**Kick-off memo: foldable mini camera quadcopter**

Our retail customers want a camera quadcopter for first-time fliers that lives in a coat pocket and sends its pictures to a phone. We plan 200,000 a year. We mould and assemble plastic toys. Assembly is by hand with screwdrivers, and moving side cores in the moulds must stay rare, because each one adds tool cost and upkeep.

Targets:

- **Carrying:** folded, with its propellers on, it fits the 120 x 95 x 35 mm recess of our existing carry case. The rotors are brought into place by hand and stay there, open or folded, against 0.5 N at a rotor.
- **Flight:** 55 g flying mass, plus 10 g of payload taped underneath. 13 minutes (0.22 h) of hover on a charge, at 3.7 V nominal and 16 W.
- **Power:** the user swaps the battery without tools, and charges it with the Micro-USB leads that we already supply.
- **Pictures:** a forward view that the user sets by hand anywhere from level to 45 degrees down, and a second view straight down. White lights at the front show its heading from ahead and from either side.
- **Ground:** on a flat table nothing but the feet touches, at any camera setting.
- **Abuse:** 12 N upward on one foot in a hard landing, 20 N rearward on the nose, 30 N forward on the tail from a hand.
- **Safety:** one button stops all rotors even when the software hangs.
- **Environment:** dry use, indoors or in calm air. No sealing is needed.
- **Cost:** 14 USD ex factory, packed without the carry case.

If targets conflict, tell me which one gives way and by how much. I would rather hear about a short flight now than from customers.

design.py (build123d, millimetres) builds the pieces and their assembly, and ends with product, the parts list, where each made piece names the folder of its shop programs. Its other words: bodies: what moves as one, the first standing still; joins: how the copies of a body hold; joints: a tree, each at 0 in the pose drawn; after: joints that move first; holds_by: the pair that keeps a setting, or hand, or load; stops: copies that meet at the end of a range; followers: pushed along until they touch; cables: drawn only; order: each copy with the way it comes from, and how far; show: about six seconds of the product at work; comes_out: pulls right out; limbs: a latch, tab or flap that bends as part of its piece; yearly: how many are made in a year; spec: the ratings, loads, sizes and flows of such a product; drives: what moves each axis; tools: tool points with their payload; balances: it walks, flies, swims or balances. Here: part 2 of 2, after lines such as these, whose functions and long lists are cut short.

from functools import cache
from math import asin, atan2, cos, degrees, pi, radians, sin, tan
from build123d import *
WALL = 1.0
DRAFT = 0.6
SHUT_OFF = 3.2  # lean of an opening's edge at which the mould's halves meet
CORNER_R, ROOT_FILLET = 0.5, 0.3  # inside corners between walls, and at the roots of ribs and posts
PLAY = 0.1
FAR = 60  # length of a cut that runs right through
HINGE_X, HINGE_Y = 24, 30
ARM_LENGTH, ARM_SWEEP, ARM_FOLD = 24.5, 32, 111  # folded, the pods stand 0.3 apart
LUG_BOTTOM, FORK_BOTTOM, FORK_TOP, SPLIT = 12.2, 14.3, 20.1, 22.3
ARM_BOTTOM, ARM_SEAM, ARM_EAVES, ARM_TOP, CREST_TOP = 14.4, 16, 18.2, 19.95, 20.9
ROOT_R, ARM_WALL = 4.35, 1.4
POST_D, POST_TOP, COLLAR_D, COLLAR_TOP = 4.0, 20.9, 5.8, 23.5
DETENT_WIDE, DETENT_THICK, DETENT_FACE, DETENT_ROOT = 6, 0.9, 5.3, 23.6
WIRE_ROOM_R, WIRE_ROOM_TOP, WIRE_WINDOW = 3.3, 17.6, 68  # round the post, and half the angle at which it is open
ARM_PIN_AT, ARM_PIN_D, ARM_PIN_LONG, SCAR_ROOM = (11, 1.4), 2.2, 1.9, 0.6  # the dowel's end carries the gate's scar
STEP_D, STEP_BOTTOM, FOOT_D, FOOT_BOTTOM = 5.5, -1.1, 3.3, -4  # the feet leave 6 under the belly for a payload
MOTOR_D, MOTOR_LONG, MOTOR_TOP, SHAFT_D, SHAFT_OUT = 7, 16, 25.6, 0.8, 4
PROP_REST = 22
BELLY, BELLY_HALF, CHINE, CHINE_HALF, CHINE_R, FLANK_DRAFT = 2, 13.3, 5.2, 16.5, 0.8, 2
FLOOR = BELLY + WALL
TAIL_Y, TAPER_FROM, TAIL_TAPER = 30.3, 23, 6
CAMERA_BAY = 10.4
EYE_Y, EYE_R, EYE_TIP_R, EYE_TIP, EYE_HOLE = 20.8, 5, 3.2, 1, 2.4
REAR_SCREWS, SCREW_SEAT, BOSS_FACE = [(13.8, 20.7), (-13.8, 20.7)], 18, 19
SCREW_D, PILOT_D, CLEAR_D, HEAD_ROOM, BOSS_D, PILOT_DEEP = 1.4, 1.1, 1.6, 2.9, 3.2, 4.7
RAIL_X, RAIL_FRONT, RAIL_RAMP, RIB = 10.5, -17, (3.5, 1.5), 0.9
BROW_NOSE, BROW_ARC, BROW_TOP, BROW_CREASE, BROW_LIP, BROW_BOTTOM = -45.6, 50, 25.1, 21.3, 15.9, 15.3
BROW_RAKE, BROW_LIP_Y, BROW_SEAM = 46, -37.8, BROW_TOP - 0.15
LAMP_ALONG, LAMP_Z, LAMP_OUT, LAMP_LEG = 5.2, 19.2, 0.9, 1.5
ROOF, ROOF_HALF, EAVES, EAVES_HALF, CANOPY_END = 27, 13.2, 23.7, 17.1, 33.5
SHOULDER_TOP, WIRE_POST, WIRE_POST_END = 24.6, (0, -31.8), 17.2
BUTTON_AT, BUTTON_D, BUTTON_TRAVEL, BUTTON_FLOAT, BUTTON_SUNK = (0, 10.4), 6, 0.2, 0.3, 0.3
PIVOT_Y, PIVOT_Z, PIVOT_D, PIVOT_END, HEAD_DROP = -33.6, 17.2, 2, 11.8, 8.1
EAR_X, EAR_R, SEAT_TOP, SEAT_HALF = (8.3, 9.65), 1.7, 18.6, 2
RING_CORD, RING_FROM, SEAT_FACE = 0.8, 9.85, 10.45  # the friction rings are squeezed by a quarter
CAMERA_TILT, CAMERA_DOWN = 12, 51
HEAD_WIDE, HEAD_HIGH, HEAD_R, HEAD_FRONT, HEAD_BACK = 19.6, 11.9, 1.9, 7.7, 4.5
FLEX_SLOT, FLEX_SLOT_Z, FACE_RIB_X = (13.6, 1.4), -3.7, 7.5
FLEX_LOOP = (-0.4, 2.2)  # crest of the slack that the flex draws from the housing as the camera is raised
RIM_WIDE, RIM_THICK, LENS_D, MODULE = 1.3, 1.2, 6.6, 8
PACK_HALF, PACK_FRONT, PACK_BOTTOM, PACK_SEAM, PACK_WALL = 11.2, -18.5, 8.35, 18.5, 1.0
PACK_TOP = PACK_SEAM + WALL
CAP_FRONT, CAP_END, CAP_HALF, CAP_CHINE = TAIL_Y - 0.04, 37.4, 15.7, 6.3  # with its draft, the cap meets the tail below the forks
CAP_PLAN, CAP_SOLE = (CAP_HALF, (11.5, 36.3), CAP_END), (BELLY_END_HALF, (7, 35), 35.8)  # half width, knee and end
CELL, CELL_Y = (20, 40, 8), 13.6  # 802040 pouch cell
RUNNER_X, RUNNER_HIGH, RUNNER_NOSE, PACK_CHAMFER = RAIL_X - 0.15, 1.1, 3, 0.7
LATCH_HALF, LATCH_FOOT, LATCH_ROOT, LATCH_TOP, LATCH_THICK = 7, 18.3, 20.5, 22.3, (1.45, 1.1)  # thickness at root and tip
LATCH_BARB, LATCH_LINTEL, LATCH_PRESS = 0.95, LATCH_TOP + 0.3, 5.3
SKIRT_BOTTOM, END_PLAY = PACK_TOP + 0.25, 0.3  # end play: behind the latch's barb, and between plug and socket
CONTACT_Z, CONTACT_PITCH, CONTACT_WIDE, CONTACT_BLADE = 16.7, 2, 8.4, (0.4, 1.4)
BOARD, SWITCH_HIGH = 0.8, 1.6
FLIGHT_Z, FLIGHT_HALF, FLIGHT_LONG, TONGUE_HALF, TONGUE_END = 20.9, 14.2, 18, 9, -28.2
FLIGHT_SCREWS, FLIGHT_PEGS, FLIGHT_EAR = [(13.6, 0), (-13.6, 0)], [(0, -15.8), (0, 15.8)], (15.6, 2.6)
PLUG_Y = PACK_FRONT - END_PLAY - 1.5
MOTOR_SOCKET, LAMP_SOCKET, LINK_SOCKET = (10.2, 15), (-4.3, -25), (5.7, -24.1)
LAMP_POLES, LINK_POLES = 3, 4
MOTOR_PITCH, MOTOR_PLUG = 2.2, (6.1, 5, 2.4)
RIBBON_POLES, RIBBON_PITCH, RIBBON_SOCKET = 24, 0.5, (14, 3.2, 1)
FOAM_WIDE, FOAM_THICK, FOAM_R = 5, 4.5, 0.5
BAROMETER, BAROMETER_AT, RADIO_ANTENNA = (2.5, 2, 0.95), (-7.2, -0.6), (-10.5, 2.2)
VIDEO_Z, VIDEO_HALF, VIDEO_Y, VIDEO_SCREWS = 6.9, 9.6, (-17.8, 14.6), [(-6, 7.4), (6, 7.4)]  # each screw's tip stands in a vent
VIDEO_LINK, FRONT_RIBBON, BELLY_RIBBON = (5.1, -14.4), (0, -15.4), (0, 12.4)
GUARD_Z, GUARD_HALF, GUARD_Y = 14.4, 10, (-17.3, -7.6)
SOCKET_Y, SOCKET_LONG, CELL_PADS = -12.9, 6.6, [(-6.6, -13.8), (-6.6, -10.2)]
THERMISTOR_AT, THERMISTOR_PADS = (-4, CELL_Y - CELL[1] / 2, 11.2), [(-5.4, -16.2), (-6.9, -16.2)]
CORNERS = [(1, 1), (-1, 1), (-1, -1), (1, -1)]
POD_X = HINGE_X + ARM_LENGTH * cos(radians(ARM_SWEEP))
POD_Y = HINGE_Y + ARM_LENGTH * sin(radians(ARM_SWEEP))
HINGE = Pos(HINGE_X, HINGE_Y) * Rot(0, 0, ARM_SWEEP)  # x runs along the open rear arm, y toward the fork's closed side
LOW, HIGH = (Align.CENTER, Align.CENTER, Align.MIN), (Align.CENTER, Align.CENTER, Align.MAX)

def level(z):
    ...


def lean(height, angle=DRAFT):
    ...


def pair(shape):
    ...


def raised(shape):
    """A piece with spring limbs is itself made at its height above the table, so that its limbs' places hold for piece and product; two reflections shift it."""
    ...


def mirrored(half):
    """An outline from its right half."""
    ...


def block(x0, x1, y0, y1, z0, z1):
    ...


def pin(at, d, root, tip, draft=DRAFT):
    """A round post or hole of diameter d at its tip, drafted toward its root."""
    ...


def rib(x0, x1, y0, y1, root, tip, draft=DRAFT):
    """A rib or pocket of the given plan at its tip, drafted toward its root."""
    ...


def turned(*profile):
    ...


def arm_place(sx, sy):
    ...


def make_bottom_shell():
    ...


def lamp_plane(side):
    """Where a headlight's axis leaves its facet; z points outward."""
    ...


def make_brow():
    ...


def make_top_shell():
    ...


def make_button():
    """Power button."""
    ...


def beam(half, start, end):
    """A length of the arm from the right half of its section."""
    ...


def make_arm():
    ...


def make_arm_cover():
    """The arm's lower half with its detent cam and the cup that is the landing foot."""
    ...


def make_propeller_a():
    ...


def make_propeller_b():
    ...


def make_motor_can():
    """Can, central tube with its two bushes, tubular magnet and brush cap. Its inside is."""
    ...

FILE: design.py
def make_motor_rotor():
    """Shaft, commutator and cup winding.."""
    r, end = SHAFT_D / 2, 0.8 - MOTOR_LONG
    return turned((0, SHAFT_OUT), (r - 0.1, SHAFT_OUT), (r, SHAFT_OUT - 0.1), (r, -12.1), (2.6, -12.1), (2.6, -1.2), (3, -1.2), (3, -13), (0.85, -13), (0.85, end + 0.3), (r, end + 0.3), (r, end), (0, end))


# ---------------------------------------------------------------- camera head; the lens looks along -y, and the pivot runs along x above the origin

FACE = Plane.XZ.offset(HEAD_FRONT)
LENS_BARREL = WALL + RIM_THICK - 0.3
MOUTH = (HEAD_WIDE - 2.3, HEAD_HIGH - 2.3)


def camera_ear():
    """It carries a pivot pin. Its front slope meets the brow's lip when the camera is level.."""
    lip = Vector(BROW_LIP_Y - PIVOT_Y, BROW_LIP - PIVOT_Z)
    slope = atan2(-lip.Y, -lip.X) + asin(EAR_R / lip.length)
    base, tangent = HEAD_HIGH / 2 - HEAD_R, (EAR_R * sin(slope), HEAD_DROP + EAR_R * cos(slope))
    with BuildPart() as part:
        with BuildSketch(Plane.YZ):
            Polygon((-tangent[0] - (tangent[1] - base) / tan(slope), base), (HEAD_BACK - 1, base), (EAR_R * cos(radians(30)), HEAD_DROP + EAR_R / 2), (-tangent[0], tangent[1]), align=None)
            with Locations((0, HEAD_DROP)):
                Circle(EAR_R)
        extrude(amount=FAR)
        add(Rot(90, 0, 0) * (rib(*EAR_X, 0, FAR, 0, HEAD_FRONT) + rib(*EAR_X, 0, FAR, 0, -HEAD_FRONT)), mode=Mode.INTERSECT)
        add(Pos(0, 0, HEAD_DROP) * Rot(0, 90, 0) * turned((0, EAR_X[1] - 0.5), (EAR_R - 0.05, EAR_X[1] - 0.5), (EAR_R - 0.05, RING_FROM), (PIVOT_D / 2, RING_FROM), (PIVOT_D / 2, PIVOT_END - 0.3), (PIVOT_D / 2 - 0.3, PIVOT_END), (0, PIVOT_END)))
    return part.part


def make_camera_housing():
    with BuildPart() as part:
        for depth in (HEAD_FRONT, -HEAD_BACK):
            with BuildSketch(Plane.XZ):
                RectangleRounded(HEAD_WIDE, HEAD_HIGH, HEAD_R)
            extrude(amount=depth, taper=DRAFT)
        chamfer(part.edges().group_by(Axis.Y)[-1], 0.5)
        add(pair(camera_ear()))
        add(camera_room(), mode=Mode.SUBTRACT)
        for sx, sz in CORNERS:  # ribs behind the face
            add(Rot(90, 0, 0) * rib(sx * FACE_RIB_X - RIB / 2, sx * FACE_RIB_X + RIB / 2, sz * (MOUTH[1] / 2 - 0.9), sz * (MOUTH[1] / 2 + 0.1), WALL - HEAD_BACK, HEAD_FRONT - WALL))
        with BuildSketch(Plane.XZ), Locations((0, FLEX_SLOT_Z)):  # the 12.5 mm end of the flex passes through it
            SlotOverall(*FLEX_SLOT)
        extrude(amount=-HEAD_BACK, mode=Mode.SUBTRACT)
    return part.part


def camera_room():
    with BuildPart() as part:
        with BuildSketch(FACE):
            RectangleRounded(*MOUTH, HEAD_R - WALL)
        extrude(amount=-(HEAD_FRONT + HEAD_BACK - WALL), taper=DRAFT)
    return part.part


def make_camera_face():
    """The dark panel round the lens; the camera module is glued between the two ribs on its back."""
    with BuildPart() as part:
        with BuildSketch(FACE):
            RectangleRounded(MOUTH[0] - 0.2, MOUTH[1] - 0.2, HEAD_R - WALL)
        extrude(amount=-WALL)
        with BuildSketch(FACE):
            RectangleRounded(HEAD_WIDE - 2 * RIM_WIDE - 0.55, HEAD_HIGH - 2 * RIM_WIDE - 0.55, 0.6)
        extrude(amount=RIM_THICK - 0.4)
        with BuildSketch(FACE.offset(-WALL)), Locations(*[(side * (MODULE / 2 + PLAY + WALL / 2), 0) for side in (1, -1)]):
            Rectangle(WALL, 6)
        extrude(amount=-1.2)
        with BuildSketch(FACE):
            Circle(LENS_D / 2 + PLAY)
        extrude(amount=2, both=True, mode=Mode.SUBTRACT)
    return part.part


def make_camera_bezel():
    """The rim that holds the face in the housing."""
    with BuildPart() as part:
        with BuildSketch(FACE):
            RectangleRounded(HEAD_WIDE - 0.3, HEAD_HIGH - 0.3, HEAD_R - 0.15)
        extrude(amount=RIM_THICK)
        chamfer(part.edges().group_by(Axis.Y)[0], 0.2)
        with BuildSketch(FACE):
            RectangleRounded(HEAD_WIDE - 2 * RIM_WIDE - 0.3, HEAD_HIGH - 2 * RIM_WIDE - 0.3, 0.7)
        extrude(amount=RIM_THICK, mode=Mode.SUBTRACT)
    return part.part


def make_friction_ring():
    """O-ring 2 x 0.8 on a pivot pin."""
    with BuildPart() as part:
        Torus((PIVOT_D + RING_CORD) / 2, RING_CORD / 2)
    return part.part


def make_front_camera():
    """8 x 8 mm camera module; z = 0 is its shoulder."""
    with BuildPart() as part:
        Box(MODULE, MODULE, 3.2, align=HIGH)
        Cylinder(LENS_D / 2, LENS_BARREL, align=LOW)
    return part.part


def make_front_lens():
    with BuildPart() as part:
        with BuildSketch(Plane.XZ):
            with BuildLine():
                Polyline((0, LENS_BARREL + 0.9), (0, LENS_BARREL), (LENS_D / 2 - 0.3, LENS_BARREL))
                TangentArc((0, LENS_BARREL + 0.9), (LENS_D / 2 - 0.3, LENS_BARREL), tangent=(1, 0))
            make_face()
        revolve(axis=Axis.Z)
    return part.part


def make_belly_camera():
    with BuildPart() as part:
        Box(MODULE, MODULE, 3.2, align=LOW)
        Cylinder(2.5, 1, align=HIGH)
    return part.part


def make_headlight():
    """T-1 (3 mm) lamp with cropped legs, its flange on z = 0."""
    with BuildPart() as part:
        Cylinder(1.9, 1, align=LOW)
        Cylinder(1.5, 3.66, align=LOW)
        with Locations((0, 0, 3.66)):
            Sphere(1.5)
        with GridLocations(2.54, 0, 2, 1):
            Box(0.5, 0.5, LAMP_LEG, align=HIGH)
    return part.part


# ---------------------------------------------------------------- battery module


def cap_plan(outline, inset):
    """The tail cap seen from above."""
    half, knee, end = outline
    with BuildSketch() as plan:
        with BuildLine():
            Line((-half, CAP_FRONT), (half, CAP_FRONT))
            for side in (1, -1):
                TangentArc((side * half, CAP_FRONT), (side * knee[0], knee[1]), tangent=(-side * 0.08, 1))
            ThreePointArc(knee, (0, end), (-knee[0], knee[1]))
        make_face()
        if inset:
            offset(amount=-inset, kind=Kind.INTERSECTION)
    return plan.sketch


@cache
def pack(inset=0.0, top=PACK_SEAM):
    """The battery case's outside; with an inset, the room in it."""
    more = lambda z: lean(PACK_SEAM - z)
    with BuildPart() as body:
        with BuildSketch(level(top)), Locations((0, (PACK_FRONT + CAP_END - 3) / 2 + inset / 2)):
            RectangleRounded(2 * (PACK_HALF - inset - more(top)), CAP_END - 3 - PACK_FRONT - inset - more(top), 1.5 - 0.8 * inset)
        extrude(amount=PACK_BOTTOM + inset - top, taper=DRAFT)
        if inset:
            fillet(body.edges().group_by(Axis.Z)[0], CORNER_R)
        else:
            split(bisect_by=Plane((0, PACK_FRONT + PLAY + PACK_CHAMFER, PACK_BOTTOM), z_dir=(0, 1, 1)))  # lead-in
    with BuildPart() as part:
        for z, outline in ((BELLY + inset, CAP_SOLE), (CAP_CHINE + 0.4 * inset, CAP_PLAN), (top, CAP_PLAN)):
            with BuildSketch(level(z)):
                add(cap_plan(outline, inset + more(z)))
        loft(ruled=True)
        if inset:
            fillet([e for e in part.edges() if e.center().Y < CAP_FRONT + inset + 0.3 and e.center().Z < top - 1], CORNER_R)
        add(body.part)
        if not inset:
            fillet([e for e in part.edges(Select.NEW) if e.center().Z < top - 1], CORNER_R)
    return part.part


def pack_openings():
    """Notches for the output socket and the Micro-USB socket."""
    top = GUARD_Z + BOARD
    return [rib(-CONTACT_WIDE / 2 - 0.2, CONTACT_WIDE / 2 + 0.2, PACK_FRONT - 1, PACK_FRONT + 1.5, PACK_SEAM + 1, top, SHUT_OFF),
            rib(PACK_HALF - 1.5, PACK_HALF + 1, sum(GUARD_Y) / 2 - 4.1, sum(GUARD_Y) / 2 + 4.1, PACK_SEAM + 1, top - 0.2, SHUT_OFF)]


def pack_vents(z):
    """Air rises through them past the charger, in the floor and in the lid."""
    with BuildPart() as part:
        with BuildSketch(level(z)), Locations((-1, sum(GUARD_Y) / 2 - 0.4)), GridLocations(2.2, 0, 5, 1):
            SlotOverall(6.4, 1, rotation=90)
        extrude(amount=WALL)
    return part.part


def pack_runner():
    """It runs inside a rail. With the two, the pack is too high for the bay's mouth when it is upside down."""
    with BuildPart() as part:
        add(rib(RUNNER_X - RIB, RUNNER_X, PACK_FRONT + 1.5, CAP_FRONT + 0.5, PACK_BOTTOM + 0.3, PACK_BOTTOM - RUNNER_HIGH))
        split(bisect_by=Plane((0, PACK_FRONT + 1.5, PACK_BOTTOM), z_dir=(0, RUNNER_HIGH, RUNNER_NOSE)))
        split(bisect_by=Plane((RUNNER_X - 0.4, PACK_FRONT + 1.5, PACK_BOTTOM), z_dir=(-RUNNER_NOSE, 0.4, 0.05)))
    return part.part


def make_battery_case():
    with BuildPart() as part:
        add(pack())
        add(pair(pack_runner()))
        add(pack(PACK_WALL, PACK_SEAM + 1), mode=Mode.SUBTRACT)
        for y in (GUARD_Y[0] + 1.2, GUARD_Y[1] - 0.3):  # ledges of the protection board
            add(pair(rib(GUARD_HALF - 0.8, PACK_HALF - 0.5, y - 0.45, y + 0.45, PACK_BOTTOM + 0.5, GUARD_Z)))
        for ends in ((0.5 - PACK_HALF, 1 - GUARD_HALF), (THERMISTOR_AT[0] + 2, PACK_HALF - 0.5)):  # this wall takes the plug's push, and screens the cell from the charger
            add(rib(*ends, GUARD_Y[1] + PLAY, GUARD_Y[1] + 1, PACK_BOTTOM + 0.5, GUARD_Z + 2 * BOARD))
        add([*pack_openings(), pack_vents(PACK_BOTTOM)], mode=Mode.SUBTRACT)
    return part.part


def latch_width():
    return rib(-LATCH_HALF, LATCH_HALF, 0, FAR, PACK_TOP, LATCH_TOP + LATCH_BARB)


def latch_gap():
    """The room between the closed lid and the latch's tongue."""
    root, tip = (LATCH_TOP - thick for thick in LATCH_THICK)
    with BuildPart() as part:
        with BuildSketch(Plane.YZ) as profile:
            Polygon((LATCH_ROOT, PACK_TOP + 0.3), (CAP_END, PACK_TOP + 0.14), (FAR, PACK_TOP), (FAR, tip + 0.3), (CAP_END, tip), (LATCH_ROOT, root), align=None)
            fillet(profile.vertices().group_by(Axis.X)[0], 0.4)
        extrude(amount=LATCH_HALF + 1, both=True)
    return part.part


def make_battery_lid():
    """It is closed over the cell. The latch stands above it, and the tongue's stroke ends on the lid, over the cap's rear wall."""
    catch, barb = CANOPY_END - WALL - END_PLAY, LATCH_TOP + LATCH_BARB
    with BuildPart() as latch:
        with BuildSketch(Plane.YZ):
            Polygon((LATCH_FOOT - 0.6, PACK_TOP), (CAP_END - 0.5, PACK_TOP), (CAP_END - 0.55, LATCH_TOP), (CAP_END - 0.8, barb - 0.2), (CAP_END - 1.6, barb - 0.2), (CAP_END - 2, LATCH_TOP),
                    (catch, LATCH_TOP), (catch, barb), (catch - 0.5, barb), (catch - 3, LATCH_TOP), (LATCH_ROOT - 0.8, LATCH_TOP), align=None)
        extrude(amount=LATCH_HALF + 1, both=True)
        add(latch_width(), mode=Mode.INTERSECT)
        add(latch_gap(), mode=Mode.SUBTRACT)
    with BuildPart() as part:
        extrude(section(pack(), level(PACK_SEAM), mode=Mode.PRIVATE), amount=WALL, dir=(0, 0, 1))
        split(bisect_by=Plane((0, PACK_FRONT, PACK_TOP - 0.5), z_dir=(0, 0.5, -1)))
        add(pack_vents(PACK_SEAM), mode=Mode.SUBTRACT)
        add(latch.part)
        inner = PACK_HALF - PACK_WALL - PLAY
        for y in (0, 14, 26):  # tabs that locate the lid
            add(pair(block(inner - 0.9, inner, y - 2, y + 2, PACK_SEAM - 0.8, PACK_SEAM)))
        for at in ((-8.8, GUARD_Y[0] + 1.2), (-8.2, GUARD_Y[1] - 0.8), (5, GUARD_Y[0] + 0.55), (5, GUARD_Y[1] - 0.6)):  # pegs that hold the protection board down
            add(pin(at, 1.1, PACK_SEAM, GUARD_Z + BOARD))
    return raised(part.part)


def make_cell():
    with BuildPart() as part:
        Box(*CELL, align=LOW)
        fillet(part.edges().filter_by(Axis.Y), 1.5)
    return part.part


def make_thermistor():
    """Coated chip on two leads; y = 0 lies on the cell."""
    with BuildPart() as part:
        Box(2.4, 1.2, 2, align=(Align.CENTER, Align.MAX, Align.CENTER))
    return part.part


def make_screw(length):
    """Pan-head tapping screw for plastics."""
    return turned((0, 1.16), (0.95, 1.16), (1.35, 0.67), (1.35, 0), (SCREW_D / 2, 0), (SCREW_D / 2, 0.8 * SCREW_D - length), (0.15, -length), (0, -length))


# ---------------------------------------------------------------- boards and what sits on them


def make_flight_board():
    reach, half = FLIGHT_EAR
    ear = [(FLIGHT_HALF, -half - 1.4), (reach, -half), (reach, half), (FLIGHT_HALF, half + 1.4)]
    with BuildPart() as part:
        with BuildSketch() as plan:
            Polygon(*mirrored([(TONGUE_HALF, TONGUE_END), (TONGUE_HALF, -FLIGHT_LONG), (FLIGHT_HALF, -FLIGHT_LONG), *ear, (FLIGHT_HALF, FLIGHT_LONG)]), align=None)
            fillet(plan.vertices(), 1)
            with Locations(*FLIGHT_SCREWS, *FLIGHT_PEGS):
                Circle(CLEAR_D / 2, mode=Mode.SUBTRACT)
        extrude(amount=BOARD)
    return part.part


def make_video_board():
    """Its module hangs down, over the vents; the cameras' sockets face up."""
    with BuildPart() as part:
        with BuildSketch():
            with Locations((0, sum(VIDEO_Y) / 2)):
                RectangleRounded(2 * VIDEO_HALF, VIDEO_Y[1] - VIDEO_Y[0], 1)
            with Locations(*VIDEO_SCREWS):
                Circle(CLEAR_D / 2, mode=Mode.SUBTRACT)
        extrude(amount=BOARD)
    return part.part


def make_battery_board():
    with BuildPart() as part:
        with BuildSketch(), Locations((0, sum(GUARD_Y) / 2)):
            RectangleRounded(2 * GUARD_HALF, GUARD_Y[1] - GUARD_Y[0], 0.5)
        extrude(amount=BOARD)
    return part.part


def make_motor_connector():
    """Hirose DF61, 2.2 mm, 2 poles. The keyed plug is pressed in from above, and the leads leave toward -y."""
    wide, long, high = MOTOR_PLUG
    with BuildPart() as part:
        Box(wide, long, high - 0.6, align=LOW)
        with Locations((0, -0.6, 0.3)):
            Box(wide - 1.4, long, high - 0.3, align=LOW)
    return part.part


def wire_socket(poles):
    """JST SH, 1.0 mm: a side-entry socket with its keyed plug in it; the leads leave toward -y."""
    half = poles / 2 + 1
    with BuildPart() as part:
        add([block(-half, half, -2.6, 1.7, 0, 2.9), block(0.6 - half, half - 0.6, -3.9, -2.6, 0.4, 2.5), block(-0.4, 0.4, -3.9, -2.6, 2.5, 2.8)])
    return part.part


def make_lead_connector():
    return wire_socket(LINK_POLES)


def make_lamp_connector():
    return wire_socket(LAMP_POLES)


def make_ribbon_connector():
    """Hirose FH34SRJ, 0.5 mm, 24 poles. It touches either face of a flex, which comes from -y; the flap at its back is pressed shut from above."""
    wide, long, high = RIBBON_SOCKET
    with BuildPart() as part:
        Box(wide, long, high, align=LOW)
        with Locations((0, -long / 2, high / 2)):
            Box((RIBBON_POLES + 1) * RIBBON_PITCH + PLAY, long, 0.35, mode=Mode.SUBTRACT)
    return part.part


def contacts():
    return GridLocations(CONTACT_PITCH, 0, 4, 1)


def make_battery_plug():
    """2.0 mm battery connector with two blades a pole; it hangs under the flight board, z = 0 at the board."""
    drop = FLIGHT_Z - CONTACT_Z
    with BuildPart() as part:
        Box(CONTACT_WIDE, 3, drop + 1.4, align=HIGH)
        with BuildSketch(Plane.XZ.offset(-1.5)), Locations((0, -drop)), contacts():
            Rectangle(*CONTACT_BLADE)
        extrude(amount=-4)
    return part.part


def make_battery_socket():
    """Its mate on the battery board; y = 0 is its mouth."""
    with BuildPart() as part:
        Box(CONTACT_WIDE, SOCKET_LONG, 3, align=(Align.CENTER, Align.MIN, Align.MIN))
        with BuildSketch(Plane.XZ), Locations((0, CONTACT_Z - GUARD_Z - BOARD)), contacts():
            Rectangle(CONTACT_BLADE[0] + 0.2, CONTACT_BLADE[1] + 0.4)
        extrude(amount=-4.5, mode=Mode.SUBTRACT)
        with BuildSketch(Plane.XZ), Locations((0, CONTACT_Z - GUARD_Z - BOARD)), contacts():  # lead-ins
            Rectangle(CONTACT_BLADE[0] + 1.2, CONTACT_BLADE[1] + 1.4)
        extrude(amount=-0.5, taper=45, mode=Mode.SUBTRACT)
    return part.part


def make_usb_socket():
    """Micro-USB B socket on the battery board; x = 0 is its mouth."""
    with BuildPart() as part:
        add(beam([(2.9, 0), (3.75, 0.9), (3.75, 2.5)], -5, 0))
        add(beam([(2.65, 0.3), (3.45, 1.1), (3.45, 2.2)], -4.2, PLAY), mode=Mode.SUBTRACT)
        add(block(-4.5, -0.6, -1.8, 1.8, 1, 1.5))
    return part.part


def make_switch():
    with BuildPart() as part:
        Box(3, 2.5, 1.2, align=LOW)
        add(pin((0, 0), 1.6, 0.4, 1.2, 0), mode=Mode.SUBTRACT)
        add(pin((0, 0), 2.1, 0.4, 1, 0), mode=Mode.SUBTRACT)
    return part.part


def make_switch_plunger():
    return turned((0, 0.4 + BUTTON_TRAVEL), (1, 0.4 + BUTTON_TRAVEL), (1, 1), (0.75, 1), (0.75, SWITCH_HIGH), (0, SWITCH_HIGH))


def make_barometer():
    """LGA-8, with the vent hole in its lid."""
    with BuildPart() as part:
        Box(*BAROMETER, align=LOW)
        with Locations((0.8, 0, BAROMETER[2])):
            Hole(0.15, 0.3)
    return part.part


def make_barometer_foam():
    """Stuck under the roof, and squeezed by a quarter onto the barometer."""
    with BuildPart() as part:
        with BuildSketch():
            RectangleRounded(FOAM_WIDE, FOAM_WIDE, FOAM_R)
        extrude(amount=FOAM_THICK)
    return part.part


# ---------------------------------------------------------------- the product


def pod_place(sx, sy, z=0):
    return Pos(sx * POD_X, sy * POD_Y, z)


def lamp_place(side):
    return Location(lamp_plane(side).offset(LAMP_OUT - 5.16))


def on_flight_board(x, y, turn=0):
    return Pos(x, y, FLIGHT_Z + BOARD) * Rot(0, 0, turn)


def under_video_board(x, y, turn=0):
    return Pos(x, y, VIDEO_Z - BOARD) * Rot(0, 180, turn)


def on_video_board(x, y, turn=0):
    return Pos(x, y, VIDEO_Z) * Rot(0, 0, turn)


def motor_socket(sx, sy):
    return on_flight_board(sx * MOTOR_SOCKET[0], sy * MOTOR_SOCKET[1], 90 + 90 * sy)


RISE = -FOOT_BOTTOM
STAND = Pos(0, 0, RISE)  # from the heights as drawn to those above the table
HEAD = Pos(0, PIVOT_Y, PIVOT_Z) * Rot(CAMERA_TILT, 0, 0) * Pos(0, 0, -HEAD_DROP)
MODULE_PLACE = HEAD * Pos(0, WALL - HEAD_FRONT) * Rot(90, 0, 0)

if __name__ == "__main__":
    arm, cover, can, rotor, lamp = make_arm(), make_arm_cover(), make_motor_can(), make_motor_rotor(), make_headlight()
    prop_a, prop_b, shell_screw, board_screw = make_propeller_a(), make_propeller_b(), make_screw(5), make_screw(4)
    motor_plug, lead_plug, ribbon_plug, ring = make_motor_connector(), make_lead_connector(), make_ribbon_connector(), make_friction_ring()
    assembly = Compound(children=[
        STAND * make_bottom_shell(),  # Bottom shell-1
        Location() * make_top_shell(),  # Top shell-1
        STAND * make_brow(),  # Brow-1
        *[STAND * lamp_place(side) * lamp for side in (1, -1)],  # Headlight
        *[STAND * arm_place(*corner) * arm for corner in CORNERS],  # Arm
        *[STAND * arm_place(*corner) * cover for corner in CORNERS],  # Arm cover
        *[STAND * pod_place(*corner, MOTOR_TOP) * can for corner in CORNERS],  # Motor can
        *[STAND * pod_place(*corner, MOTOR_TOP) * rotor for corner in CORNERS],  # Motor rotor
        *[STAND * pod_place(*corner) * Rot(0, 0, PROP_REST) * prop_a for corner in CORNERS[0::2]],  # Propeller A
        *[STAND * pod_place(*corner) * Rot(0, 0, PROP_REST) * prop_b for corner in CORNERS[1::2]],  # Propeller B
        STAND * HEAD * make_camera_housing(),  # Camera housing-1
        STAND * HEAD * make_camera_face(),  # Camera face-1
        STAND * HEAD * make_camera_bezel(),  # Camera bezel-1
        *[STAND * HEAD * Pos(side * (RING_FROM + SEAT_FACE) / 2, 0, HEAD_DROP) * Rot(0, 90, 0) * ring for side in (1, -1)],  # Friction ring
        STAND * MODULE_PLACE * make_front_camera(),  # Front camera-1
        STAND * MODULE_PLACE * make_front_lens(),  # Front lens-1
        STAND * Pos(0, EYE_Y, FLOOR) * make_belly_camera(),  # Belly camera-1
        STAND * make_battery_case(),  # Battery case-1
        Location() * make_battery_lid(),  # Battery lid-1
        STAND * Pos(0, CELL_Y, PACK_BOTTOM + PACK_WALL) * make_cell(),  # Cell-1
        STAND * Pos(*THERMISTOR_AT) * make_thermistor(),  # Thermistor-1
        STAND * Pos(0, 0, GUARD_Z) * make_battery_board(),  # Battery board-1
        STAND * Pos(0, PACK_FRONT, GUARD_Z + BOARD) * make_battery_socket(),  # Battery socket-1
        STAND * Pos(PACK_HALF - 0.2, sum(GUARD_Y) / 2, GUARD_Z + BOARD) * make_usb_socket(),  # USB socket-1
        STAND * Pos(0, 0, FLIGHT_Z) * make_flight_board(),  # Flight board-1
        STAND * Pos(0, PLUG_Y, FLIGHT_Z) * make_battery_plug(),  # Battery plug-1
        *[STAND * motor_socket(*corner) * motor_plug for corner in CORNERS],  # Motor connector
        STAND * on_flight_board(*LAMP_SOCKET) * make_lamp_connector(),  # Lamp connector-1
        *[STAND * place * lead_plug for place in (on_flight_board(*LINK_SOCKET, 90), under_video_board(*VIDEO_LINK))],  # Lead connector
        *[STAND * place * ribbon_plug for place in (on_video_board(*FRONT_RIBBON), on_video_board(*BELLY_RIBBON, 180))],  # Ribbon connector
        STAND * on_flight_board(*BUTTON_AT) * make_switch(),  # Switch-1
        STAND * on_flight_board(*BUTTON_AT) * make_switch_plunger(),  # Switch plunger-1
        STAND * on_flight_board(*BAROMETER_AT) * make_barometer(),  # Barometer-1
        STAND * Pos(*BAROMETER_AT, (FLIGHT_Z + BOARD + BAROMETER[2] + ROOF - WALL - FOAM_THICK) / 2) * make_barometer_foam(),  # Barometer foam-1
        STAND * Pos(*BUTTON_AT, ROOF - WALL) * make_button(),  # Button-1
        STAND * Pos(0, 0, VIDEO_Z) * Rot(0, 180, 0) * make_video_board(),  # Video board-1
        *[STAND * place * shell_screw for place in (*(Pos(*at, SCREW_SEAT) * Rot(180, 0, 0) for at in REAR_SCREWS), *(Pos(sx * HINGE_X, sy * HINGE_Y, SPLIT) for sx, sy in CORNERS))],  # Shell screw
        *[STAND * place * board_screw for place in (*(on_flight_board(*at) for at in FLIGHT_SCREWS), *(Pos(*at, VIDEO_Z) for at in VIDEO_SCREWS))],  # Board screw
    ])

UP, DOWN, FORE, AFT = (0, 0, 1), (0, 0, -1), (0, -1, 0), (0, 1, 0)
NAMES = ["rear right", "rear left", "front left", "front right"]
PROPS = ["Propeller A-1", "Propeller B-1", "Propeller A-2", "Propeller B-2"]
ARMS = [(k + 1, name, *CORNERS[k]) for k, name in enumerate(NAMES)]
BLACK = "#262627 plastic"
LAMP_CATHODE = -1  # the leg of the right headlight
FLEX_MOUTH = (0, -RIBBON_SOCKET[1] / 2, RIBBON_SOCKET[2] / 2)


def copies(name, *numbers):
    return [f"{name}-{n}" for n in numbers]


def via(body, place, at, way):
    """A point of a cable, given in the frame place."""
    start = (STAND * place * Pos(*at)).position
    return [body, list(start), list(((STAND * place * Pos(*at) * Pos(*way)).position - start).normalized())]


def cable(d, colour, *points):
    return {"d": d, "finish": f"{colour} plastic", "through": list(points)}


def motor_lead(name, sx, sy, side, colour):
    """From the brush cap up the duct, along the arm, round the post, past the detent and by a slack loop to the flight board. In the root one lies over the other."""
    arm, y, duct, run = arm_place(sx, sy), 0.33 * side, ARM_LENGTH - MOTOR_D / 2 - 0.36, ARM_SEAM + 0.8
    cap, z, closed, around = MOTOR_TOP - MOTOR_LONG, run + y, sx * sy, (WIRE_ROOM_R + POST_D / 2) / 2
    in_arm = [((duct + 4.2, y, cap), DOWN), ((duct + 2.1, y, cap - 2.2), (-1, 0, 0)), ((duct, y, cap), UP), ((duct, y, run - 2), UP), ((duct - 2, y, run), (-1, 0, 0)),
              ((ARM_PIN_AT[0], y - 1.4, run), (-1, 0, 0)), ((ROOT_R + 1.2, 0, z), (-1, 0.15 * closed, 0)), ((around * 0.75, closed * around * 0.66, z), (-0.66, 0.75 * closed, 0))]
    in_fork = [((0, around, z), (-1, 0, 0)), ((-DETENT_FACE - 0.6, DETENT_WIDE / 2 + 1, z), (-1, 0.05, 0))]
    mirror_image = lambda v: [sx * v[0], sy * v[1], v[2]]
    plug = (MOTOR_SOCKET[0] - side * MOTOR_PITCH / 2, MOTOR_SOCKET[1] + MOTOR_PLUG[1] / 2 + 0.6, FLIGHT_Z + BOARD + 1.3)
    in_body = [((14.6, 29.1, z - 0.9), (-0.5, -0.5, -0.7)), ((13.8, 26.5 + y / 2, z - 2.6), (-0.1, -1, 0)), ((13.7, 24.2 + y, z - 0.3), UP), ((13.6 - y, 24.2 + y, 21), (-0.2, 0, 1)),
               ((11.6 - 2 * y, 22.4 + y, plug[2]), (-0.6, -1, 0)), (plug, FORE)]
    fixed = [*(via("body", HINGE, *p) for p in in_fork), *(via("body", Location(), *p) for p in in_body)]
    return cable(0.6, colour, *(via(f"{name} arm", arm, *p) for p in in_arm), *(["body", mirror_image(at), mirror_image(way)] for _, at, way in fixed))


def lamp_leg(side, leg, way):
    return via("body", lamp_place(side), (leg * 1.27, 0, -LAMP_LEG), way)


def lamp_lead(side, leg, pole, colour):
    end = via("body", on_flight_board(*LAMP_SOCKET), (pole, -3.9, 1.45), AFT)
    clear = via("body", Location(), (side * 6, PIVOT_Y - 1.2 + side * leg * 0.6, 20.8), (-side, 0.1, 0.5))
    cross = [via("body", Location(), (1, WIRE_POST[1] - 1.9 + leg * 0.3, 22.4), (-1, 0.2, 0.1))] if side > 0 else []
    return cable(0.45, colour, lamp_leg(side, leg, DOWN), clear, *cross, end)


def lamp_link():
    """It joins the two cathodes, which share the plug's middle pole."""
    across = [via("body", Location(), (side * 5, PIVOT_Y - 3, 21.4), (-1, 0, 0)) for side in (1, -1)]
    return cable(0.45, "black", lamp_leg(1, LAMP_CATHODE, DOWN), *across, lamp_leg(-1, -LAMP_CATHODE, UP))

def link_lead(x, colour):
    """It drops beside the camera's swing, and turns under it to the video board."""
    top, low, drop, here = FLIGHT_Z + BOARD + 1.45, VIDEO_Z - BOARD - 1.45, CAMERA_BAY + 1.2, Location()
    return cable(0.5, colour, via("body", on_flight_board(*LINK_SOCKET, 90), (x, -3.9, 1.45), FORE), via("body", here, (drop, LINK_SOCKET[1] + x, top - 2), DOWN),
                 via("body", here, (drop, PACK_FRONT - 3 + 0.6 * x, low + 2), DOWN), via("body", here, (drop - 2, PACK_FRONT - 3 + 0.6 * x, low), (-1, 0, 0)),
                 via("body", under_video_board(*VIDEO_LINK), (-x, -3.9, 1.45), AFT))


def detent(name, sx, sy):
    at = (arm_place(sx, sy) * Pos(-DETENT_FACE - DETENT_THICK / 2, 0)).position
    along = (at - Vector(sx * HINGE_X, sy * HINGE_Y)).normalized()
    return {"name": f"{name} detent", "of": "Top shell-1", "box": [[at.X - 2.3, at.Y - 3, ARM_BOTTOM + RISE], [at.X + 2.3, at.Y + 3, FORK_TOP - 0.05 + RISE]],
            "at": [at.X, at.Y, DETENT_ROOT + RISE], "axis": [along.Y, -along.X, 0], "range": [0, 4.9]}


def moulded(folder, finish=BLACK, material="ABS"):
    return {"folder": folder, "material": material, "finish": finish}


def bought(name, finish, material, grams):
    return {"bought": name, "finish": finish, "material": material, "grams": grams}


MOTOR = "716 coreless motor 7 x 16 mm, 3.7 V, 50000 rpm free, 2 A, with 0.8 mm shaft and AWG 28 FEP leads"
CAMERA = "OV5640 1080p camera module 8 x 8 mm with JPEG encoder, 2.8 V, parallel bus on a 24-pole flex"
SWITCH = "tactile switch B3U-1000P 3 x 2.5 mm, 1.5 N, 12 V 50 mA"
CONTACTS = "2.0 mm battery connector, 4 blades, 7 A a blade"


def spin(angle):
    return {f"{name} rotor": sx * sy * angle for _, name, sx, sy in ARMS}


def park(fold):
    """All arms at one angle, with the blades lying across the body so that they pass each other."""
    return {**{f"{name} fold": fold for name in NAMES}, **{joint: angle - PROP_REST for joint, angle in spin(9 * 360 + fold).items()}}


product = {
    "name": "S66 folding mini camera quadcopter",
    "yearly": 200000,
    "balances": True,
    "pieces": {
        "Bottom shell": moulded("bottom_shell"),
        "Top shell": moulded("top_shell"),
        "Brow": moulded("brow"),
        "Button": moulded("button"),
        "Arm": moulded("arm", "#323233 plastic"),
        "Arm cover": moulded("arm_cover", "#323233 plastic"),
        "Propeller A": moulded("propeller_a", "#3c3c3d plastic", "PA6"),
        "Propeller B": moulded("propeller_b", "#3c3c3d plastic", "PA6"),
        "Camera housing": moulded("camera_housing"),
        "Camera face": moulded("camera_face", "#48484a plastic"),
        "Camera bezel": moulded("camera_bezel", "white plastic"),
        "Battery case": moulded("battery_case"),
        "Battery lid": moulded("battery_lid"),
        "Flight board": {"folder": "flight_board", "material": "FR4", "finish": "green plastic"},
        "Video board": {"folder": "video_board", "material": "FR4", "finish": "black plastic"},
        "Battery board": {"folder": "battery_board", "material": "FR4", "finish": "green plastic"},
        "Barometer foam": {"folder": "barometer_foam", "material": "foam", "finish": "black foam"},
        "Motor can": bought(MOTOR, "chrome", "steel", 2.4),
        "Motor rotor": bought(MOTOR, "copper", "steel", 0.5),
        "Cell": bought("802040 lithium-polymer pouch cell 3.7 V 650 mAh 20C", "aluminium", "lithium polymer", 14.5),
        "Thermistor": bought("NTC thermistor 10 k on leads", "black plastic", "ABS", 0.02),
        "Front camera": bought(CAMERA, "black plastic", "ABS", 0.4),
        "Front lens": bought(CAMERA, "#1c2a26 plastic", "glass", 0.03),
        "Belly camera": bought("GC0308 VGA camera module 8 x 8 mm, 2.8 V, parallel bus on a 24-pole flex", "black plastic", "ABS", 0.3),
        "Headlight": bought("white LED lamp, T-1 (3 mm), 20 mA, with cropped legs", "white plastic", "PC", 0.06),
        "Barometer": bought("BMP280 air-pressure sensor, 3 V", "steel", "steel", 0.01),
        "Switch": bought(SWITCH, "steel", "PA6", 0.02),
        "Switch plunger": bought(SWITCH, "black plastic", "PA6", 0.005),
        "Battery plug": bought(CONTACTS + ", plug", "black plastic", "PA6", 0.25),
        "Battery socket": bought(CONTACTS + ", socket", "black plastic", "PA6", 0.25),
        "USB socket": bought("Micro-USB B socket 7.5 x 5 x 2.5 mm, surface-mounted, 1 A", "steel", "steel", 0.3),
        "Motor connector": bought("Hirose DF61 2.2 mm 2-pole socket with keyed plug, 5 A", "black plastic", "PA6", 0.09),
        "Lead connector": bought("JST SH 1.0 mm 4-pole socket with keyed plug, 1 A", "#e8e2d0 plastic", "PA6", 0.1),
        "Lamp connector": bought("JST SH 1.0 mm 3-pole socket with keyed plug, 1 A", "#e8e2d0 plastic", "PA6", 0.08),
        "Ribbon connector": bought("Hirose FH34SRJ FPC socket 0.5 mm 24-pole", "#e8e2d0 plastic", "PA6", 0.07),
        "Friction ring": {"bought": "ORING 2x0.8"},
        "Shell screw": {"bought": "TAPPING 1.4x5"},
        "Board screw": {"bought": "TAPPING 1.4x4"},
    },
    "bodies": {
        "body": ["Bottom shell-1"],
        **{f"{name} arm": [f"Arm-{k}", f"Arm cover-{k}", f"Motor can-{k}"] for k, name, _, _ in ARMS},
        **{f"{name} propeller": [f"Motor rotor-{k}", PROPS[k - 1]] for k, name, _, _ in ARMS},
        "camera": ["Camera housing-1", "Camera face-1", "Camera bezel-1", "Front camera-1", "Front lens-1", *copies("Friction ring", 1, 2)],
        "battery": ["Battery case-1", "Battery lid-1", "Cell-1", "Thermistor-1", "Battery board-1", "Battery socket-1", "USB socket-1"],
        "button": ["Button-1", "Switch plunger-1"],  # the cap only rests on the plunger, with 0.3 of float above it
    },
    "joins": [
        *[[f"Arm cover-{k}", f"Arm-{k}", "snap"] for k in (1, 2, 3, 4)],
        *[[f"Motor can-{k}", f"Arm-{k}", "press"] for k in (1, 2, 3, 4)],
        *[[f"Motor rotor-{k}", PROPS[k - 1], "press"] for k in (1, 2, 3, 4)],
        ["Top shell-1", "Brow-1", "glue"],
        *[[lamp, "Brow-1", "glue"] for lamp in copies("Headlight", 1, 2)],
        ["Front camera-1", "Camera face-1", "glue"],
        ["Camera bezel-1", "Camera housing-1", "glue"],
        ["Belly camera-1", "Bottom shell-1", "glue"],
        ["Cell-1", "Battery case-1", "glue"],  # by double-sided tape
        ["Thermistor-1", "Cell-1", "glue"],
        ["Battery lid-1", "Battery case-1", "weld"],  # ultrasonic; the ridge that melts into the seam isn't drawn
        ["Battery socket-1", "Battery board-1", "solder"],
        ["USB socket-1", "Battery board-1", "solder"],
        ["Barometer foam-1", "Top shell-1", "glue"],
        *[[part, "Flight board-1", "solder"] for part in ["Battery plug-1", "Switch-1", "Barometer-1", *copies("Motor connector", 1, 2, 3, 4), "Lamp connector-1", "Lead connector-1"]],
        *[[part, "Video board-1", "solder"] for part in ["Lead connector-2", *copies("Ribbon connector", 1, 2)]],
    ],
    "joints": [
        *[{"name": f"{name} fold", "type": "hinge", "on": "body", "moves": f"{name} arm", "at": [sx * HINGE_X, sy * HINGE_Y, ARM_SEAM + RISE], "axis": [0, 0, -sx * sy],
           "range": [0, ARM_FOLD], "holds_by": ["Top shell-1", f"Arm cover-{k}"]} for k, name, sx, sy in ARMS],
        *[{"name": f"{name} rotor", "type": "hinge", "on": f"{name} arm", "moves": f"{name} propeller", "at": [sx * POD_X, sy * POD_Y, MOTOR_TOP + RISE], "axis": UP} for _, name, sx, sy in ARMS],
        {"name": "camera tilt", "type": "hinge", "on": "body", "moves": "camera", "at": [0, PIVOT_Y, PIVOT_Z + RISE], "axis": [1, 0, 0],
         "range": [-CAMERA_TILT, CAMERA_DOWN - CAMERA_TILT], "holds_by": ["Friction ring-1", "Bottom shell-1"]},
        {"name": "battery slide", "type": "slide", "on": "body", "moves": "battery", "at": [0, TAIL_Y, CONTACT_Z + RISE], "axis": AFT, "range": [0, 55],
         "comes_out": True, "after": {"battery latch": LATCH_PRESS}, "holds_by": ["Battery lid-1", "Top shell-1"]},
        {"name": "power button", "type": "slide", "on": "body", "moves": "button", "at": [*BUTTON_AT, ROOF + RISE], "axis": DOWN, "range": [0, BUTTON_TRAVEL], "holds_by": ["Switch plunger-1", "Switch-1"]},
    ],
    "stops": [
        *[{"joint": f"{name} fold", "at": at, "between": [f"Arm-{k}", "Bottom shell-1"]} for k, name, _, _ in ARMS for at in (0, ARM_FOLD)],
        {"joint": "camera tilt", "at": -CAMERA_TILT, "between": ["Camera housing-1", "Brow-1"]},
        {"joint": "camera tilt", "at": CAMERA_DOWN - CAMERA_TILT, "between": ["Camera housing-1", "Bottom shell-1"]},
        {"joint": "battery slide", "at": 0, "between": ["Battery case-1", "Bottom shell-1"]},
        *[{"joint": "power button", "at": at, "between": ["Switch plunger-1", "Switch-1"]} for at in (0, BUTTON_TRAVEL)],
    ],
    "limbs": [
        *[detent(name, sx, sy) for _, name, sx, sy in ARMS],
        {"name": "battery latch", "of": "Battery lid-1", "box": [[-LATCH_HALF - 0.2, LATCH_ROOT + 0.5, PACK_TOP + 0.7 + RISE], [LATCH_HALF + 0.2, CAP_END + 1, LATCH_TOP + 2 + RISE]],
         "at": [0, LATCH_ROOT, LATCH_TOP - LATCH_THICK[0] / 2 + RISE], "axis": [-1, 0, 0], "range": [0, LATCH_PRESS]},
    ],
    "followers": [{"joint": f"{name} detent", "between": [f"{name} detent", f"Arm cover-{k}"], "toward": -1} for k, name, _, _ in ARMS],
    # Each rotor lifts 15 g in hover, at 20300 rpm and 0.8 mN m. At full throttle, with the sag of cell and leads, it lifts 19.5 g from a cell
    # at 3.7 V (1.0 mN m) and 22.5 g from a full one (24800 rpm, 1.2 mN m); peak is the stall torque.
    "drives": [{"joint": f"{name} rotor", "by": [f"Motor can-{k}", f"Motor rotor-{k}"], "rated": 0.001, "peak": 0.0027, "speed": 24800 * 6} for k, name, _, _ in ARMS],
    "tools": [{"on": "Bottom shell-1", "at": [0, 0, BELLY + RISE], "payload_kg": 0.01}],
    # Rails. VBAT: the 3.7 V cell, through the battery board's protection switch and two 7 A blades a pole: 4 A in hover, 7 A at full throttle and
    #   under 14 A with all four motors stalled. The switch opens at about 15 A, and on over- or undervoltage.
    #   +3V0: regulator on the flight board, 40 mA, for controller, inertial sensor, barometer and radio.
    #   +3V2: step-down converter on the video board, 500 mA, for the WiFi module, which needs 3.0 V; +2V8 and +1V5 are regulated from it for the cameras.
    #   It needs 3.1 V to give that: the controller limits the throttle so that VBAT stays over 3.15 V, and lands when that no longer lifts it.
    #   5 V: Micro-USB on the battery; it charges at 0.3 A, in 2.5 hours, while the thermistor on the cell allows.
    # Motors: each on a low-side MOSFET (5 A) with a freewheel diode and a shunt, by its pair of AWG 28 leads and a 5 A plug: 1.1 A in hover, 1.65 A at full throttle,
    #   3.8 A stalled. The controller reads each shunt, and stops the motors when one takes over 2.5 A for 0.1 s. No brakes or encoders.
    # Headlights: one MOSFET, and a resistor each, 10 to 16 mA, by two anode leads and a common cathode to a 3-pole JST SH plug; the link's has four poles.
    # Video board: VBAT, ground, enable and serial line by the four-wire link; each camera by its flex.
    # Stop: the button holds the controller in reset through a transistor, and the pull-downs then shut all four MOSFETs, whatever the program does.
    #   Pulling the battery removes all power.
    # The headlights' leads are cut 20 mm longer than drawn, so that they are plugged before the top shell goes on, and the motors' 10 mm, to lift their plugs;
    # the flexes are 6 wide, and 12.5 at their ends
    "cables": [
        *[motor_lead(name, sx, sy, side, colour) for _, name, sx, sy in ARMS for side, colour in zip((1, -1), ("white", "black") if sx == sy else ("red", "blue"))],
        *[lamp_lead(side, -side * LAMP_CATHODE, side, "red") for side in (1, -1)],
        lamp_lead(-1, -LAMP_CATHODE, 0, "black"),
        lamp_link(),
        *[link_lead(x, colour) for x, colour in ((-1.5, "red"), (-0.5, "black"), (0.5, "yellow"), (1.5, "white"))],
        cable(0.2, "#c8862a", via("camera", MODULE_PLACE, (0, -2, -3.2), DOWN), via("camera", HEAD, (0, *FLEX_LOOP), AFT),
              via("camera", HEAD, (0, HEAD_BACK - WALL - 0.3, FLEX_SLOT_Z), AFT), via("camera", HEAD, (0, HEAD_BACK + 0.2, FLEX_SLOT_Z), AFT),
              via("camera", HEAD, (0, HEAD_BACK + 1, FLEX_SLOT_Z - 0.7), DOWN), via("body", Location(), (0, PACK_FRONT - 0.7, VIDEO_Z + 1), (0, 1, -0.7)),
              via("body", on_video_board(*FRONT_RIBBON), FLEX_MOUTH, AFT)),
        cable(0.2, "#c8862a", via("body", Pos(0, EYE_Y, FLOOR), (0, MODULE / 2, 2.8), AFT), via("body", Pos(0, EYE_Y, FLOOR), (0, MODULE / 2 + 0.9, 3.6), UP),
              via("body", Pos(0, EYE_Y, FLOOR), (0, MODULE / 2, 4.4), FORE), via("body", on_video_board(*BELLY_RIBBON, 180), FLEX_MOUTH, AFT)),
        *[cable(0.9, colour, via("battery", Pos(0, CELL_Y - CELL[1] / 2), (x + shift, 0, GUARD_Z - 3.6), FORE), via("battery", Location(), (x, y, GUARD_Z), UP)) for (x, y), shift, colour in zip(CELL_PADS, (-1.8, 0), ("red", "black"))],
        *[cable(0.3, "black", via("battery", Pos(*THERMISTOR_AT), (leg, -1.2, 0), FORE), via("battery", Location(), (x, y, GUARD_Z), UP)) for leg, (x, y) in zip((0.5, -0.5), THERMISTOR_PADS)],
        cable(0.5, "white", via("body", on_flight_board(*RADIO_ANTENNA), (0, 0, 0), UP), via("body", on_flight_board(*RADIO_ANTENNA), (-0.3, -3, 3.4), FORE),
              via("body", on_flight_board(*RADIO_ANTENNA), (-0.3, -29, 3.4), FORE)),
        cable(0.8, "grey", via("body", under_video_board(0, 0), (5, -8, 2.2), FORE), via("body", Location(), (-7, PACK_FRONT, 4.2), (-0.5, -1, 0)),
              via("body", Location(), (-13.2, PACK_FRONT - 2.5, 8), (-0.3, 0, 1)), via("body", Location(), (-13.4, PACK_FRONT - 2.5, 20), UP)),
    ],
    "order": [  # all is laid into the open bottom shell from above, and plugged there
        {"put": ["Bottom shell-1"]},
        {"group": "video", "steps": [  # it comes with the link and the antenna plugged on
            {"put": ["Video board-1"]}, {"put": ["Lead connector-2"], "from": DOWN, "travel": 10}, {"put": copies("Ribbon connector", 1, 2), "from": UP, "travel": 10}]},
        {"put": ["@video"], "from": UP, "travel": 30},
        {"put": copies("Board screw", 3, 4), "from": UP, "travel": 30},
        {"put": ["Belly camera-1"], "from": UP, "travel": 30},
        {"group": "head", "steps": [
            {"put": ["Camera housing-1"]},
            {"group": "face", "steps": [{"put": ["Camera face-1"]}, {"put": ["Front camera-1", "Front lens-1"], "from": list(-Plane(MODULE_PLACE).z_dir), "travel": 10}]},
            {"put": ["@face"], "from": list(Plane(MODULE_PLACE).z_dir), "travel": 15},
            {"put": ["Camera bezel-1"], "from": list(Plane(MODULE_PLACE).z_dir), "travel": 10},
            *[{"put": [f"Friction ring-{k}"], "from": [side, 0, 0], "travel": 5} for k, side in ((1, 1), (2, -1))]]},
        {"put": ["@head"], "from": UP, "travel": 30},
        {"group": "flight", "steps": [
            {"put": ["Flight board-1"]},
            {"put": ["Switch-1", "Switch plunger-1"], "from": UP, "travel": 10},
            {"put": [*copies("Motor connector", 1, 2, 3, 4), "Lamp connector-1", "Lead connector-1", "Barometer-1"], "from": UP, "travel": 10},
            {"put": ["Battery plug-1"], "from": DOWN, "travel": 10}]},
        {"put": ["@flight"], "from": UP, "travel": 20},
        {"put": copies("Board screw", 1, 2), "from": UP, "travel": 20},
        *[step for k, name, _, _ in ARMS for step in (
            {"group": name, "steps": [{"put": [f"Arm-{k}"]}, {"put": [f"Motor can-{k}", f"Motor rotor-{k}"], "from": DOWN, "travel": 20}, {"put": [f"Arm cover-{k}"], "from": DOWN, "travel": 15}]},
            {"put": [f"@{name}"], "from": UP, "travel": 25})],
        {"put": ["Button-1"], "from": UP, "travel": 10},
        {"group": "top", "steps": [
            {"put": ["Top shell-1"]},
            {"put": ["Barometer foam-1"], "from": DOWN, "travel": 20},
            {"group": "brow", "steps": [{"put": ["Brow-1"]}, *[{"put": [f"Headlight-{k}"], "from": list(-lamp_plane(side).z_dir), "travel": 8} for k, side in ((1, 1), (2, -1))]]},
            {"put": ["@brow"], "from": DOWN, "travel": 20}]},
        {"put": ["@top"], "from": UP, "travel": 30},
        {"put": copies("Shell screw", 3, 4, 5, 6), "from": UP, "travel": 15},
        {"put": copies("Shell screw", 1, 2), "from": DOWN, "travel": 30},
        {"put": PROPS, "from": UP, "travel": 10},
        {"group": "pack", "steps": [
            {"put": ["Battery case-1"]},
            {"put": ["Cell-1"], "from": UP, "travel": 15},
            {"put": ["Thermistor-1"], "from": UP, "travel": 15},
            {"group": "guard", "steps": [{"put": ["Battery board-1"]}, {"put": ["Battery socket-1", "USB socket-1"], "from": UP, "travel": 10}]},
            {"put": ["@guard"], "from": UP, "travel": 15},
            {"put": ["Battery lid-1"], "from": UP, "travel": 10}]},
        {"put": ["@pack"], "from": AFT, "travel": 60},
    ],
    "show": [
        {"move": {"power button": BUTTON_TRAVEL}, "seconds": 0.2},
        {"move": {"power button": 0}, "light": True, "seconds": 0.2},
        {"move": {**spin(1440), "camera tilt": CAMERA_DOWN - CAMERA_TILT}, "seconds": 1.6, "steady": True},
        {"move": {**spin(2880), "camera tilt": -CAMERA_TILT}, "seconds": 1.4, "steady": True},
        {"move": {**park(0), "camera tilt": 0}, "seconds": 0.6},
        {"move": park(ARM_FOLD), "seconds": 1.2},
        {"move": park(0), "seconds": 1.2},
    ],
    # Loads: a landing on one foot at twenty times the weight, a knock on the nose, a hand on the battery.
    "spec": {"size": [None, None, 34], "grams": 55, "volts": 3.7, "watts": 16, "run_hours": 0.22,
             "loads": [{"on": "Arm cover-1", "newtons": 12, "way": UP, "at": [POD_X, POD_Y, 0]}, {"on": "Brow-1", "newtons": 20, "way": AFT, "at": [0, BROW_NOSE, BROW_CREASE + RISE]},
                       {"on": "Battery case-1", "newtons": 30, "way": FORE, "at": [0, CAP_END, CONTACT_Z + RISE]}]},
}
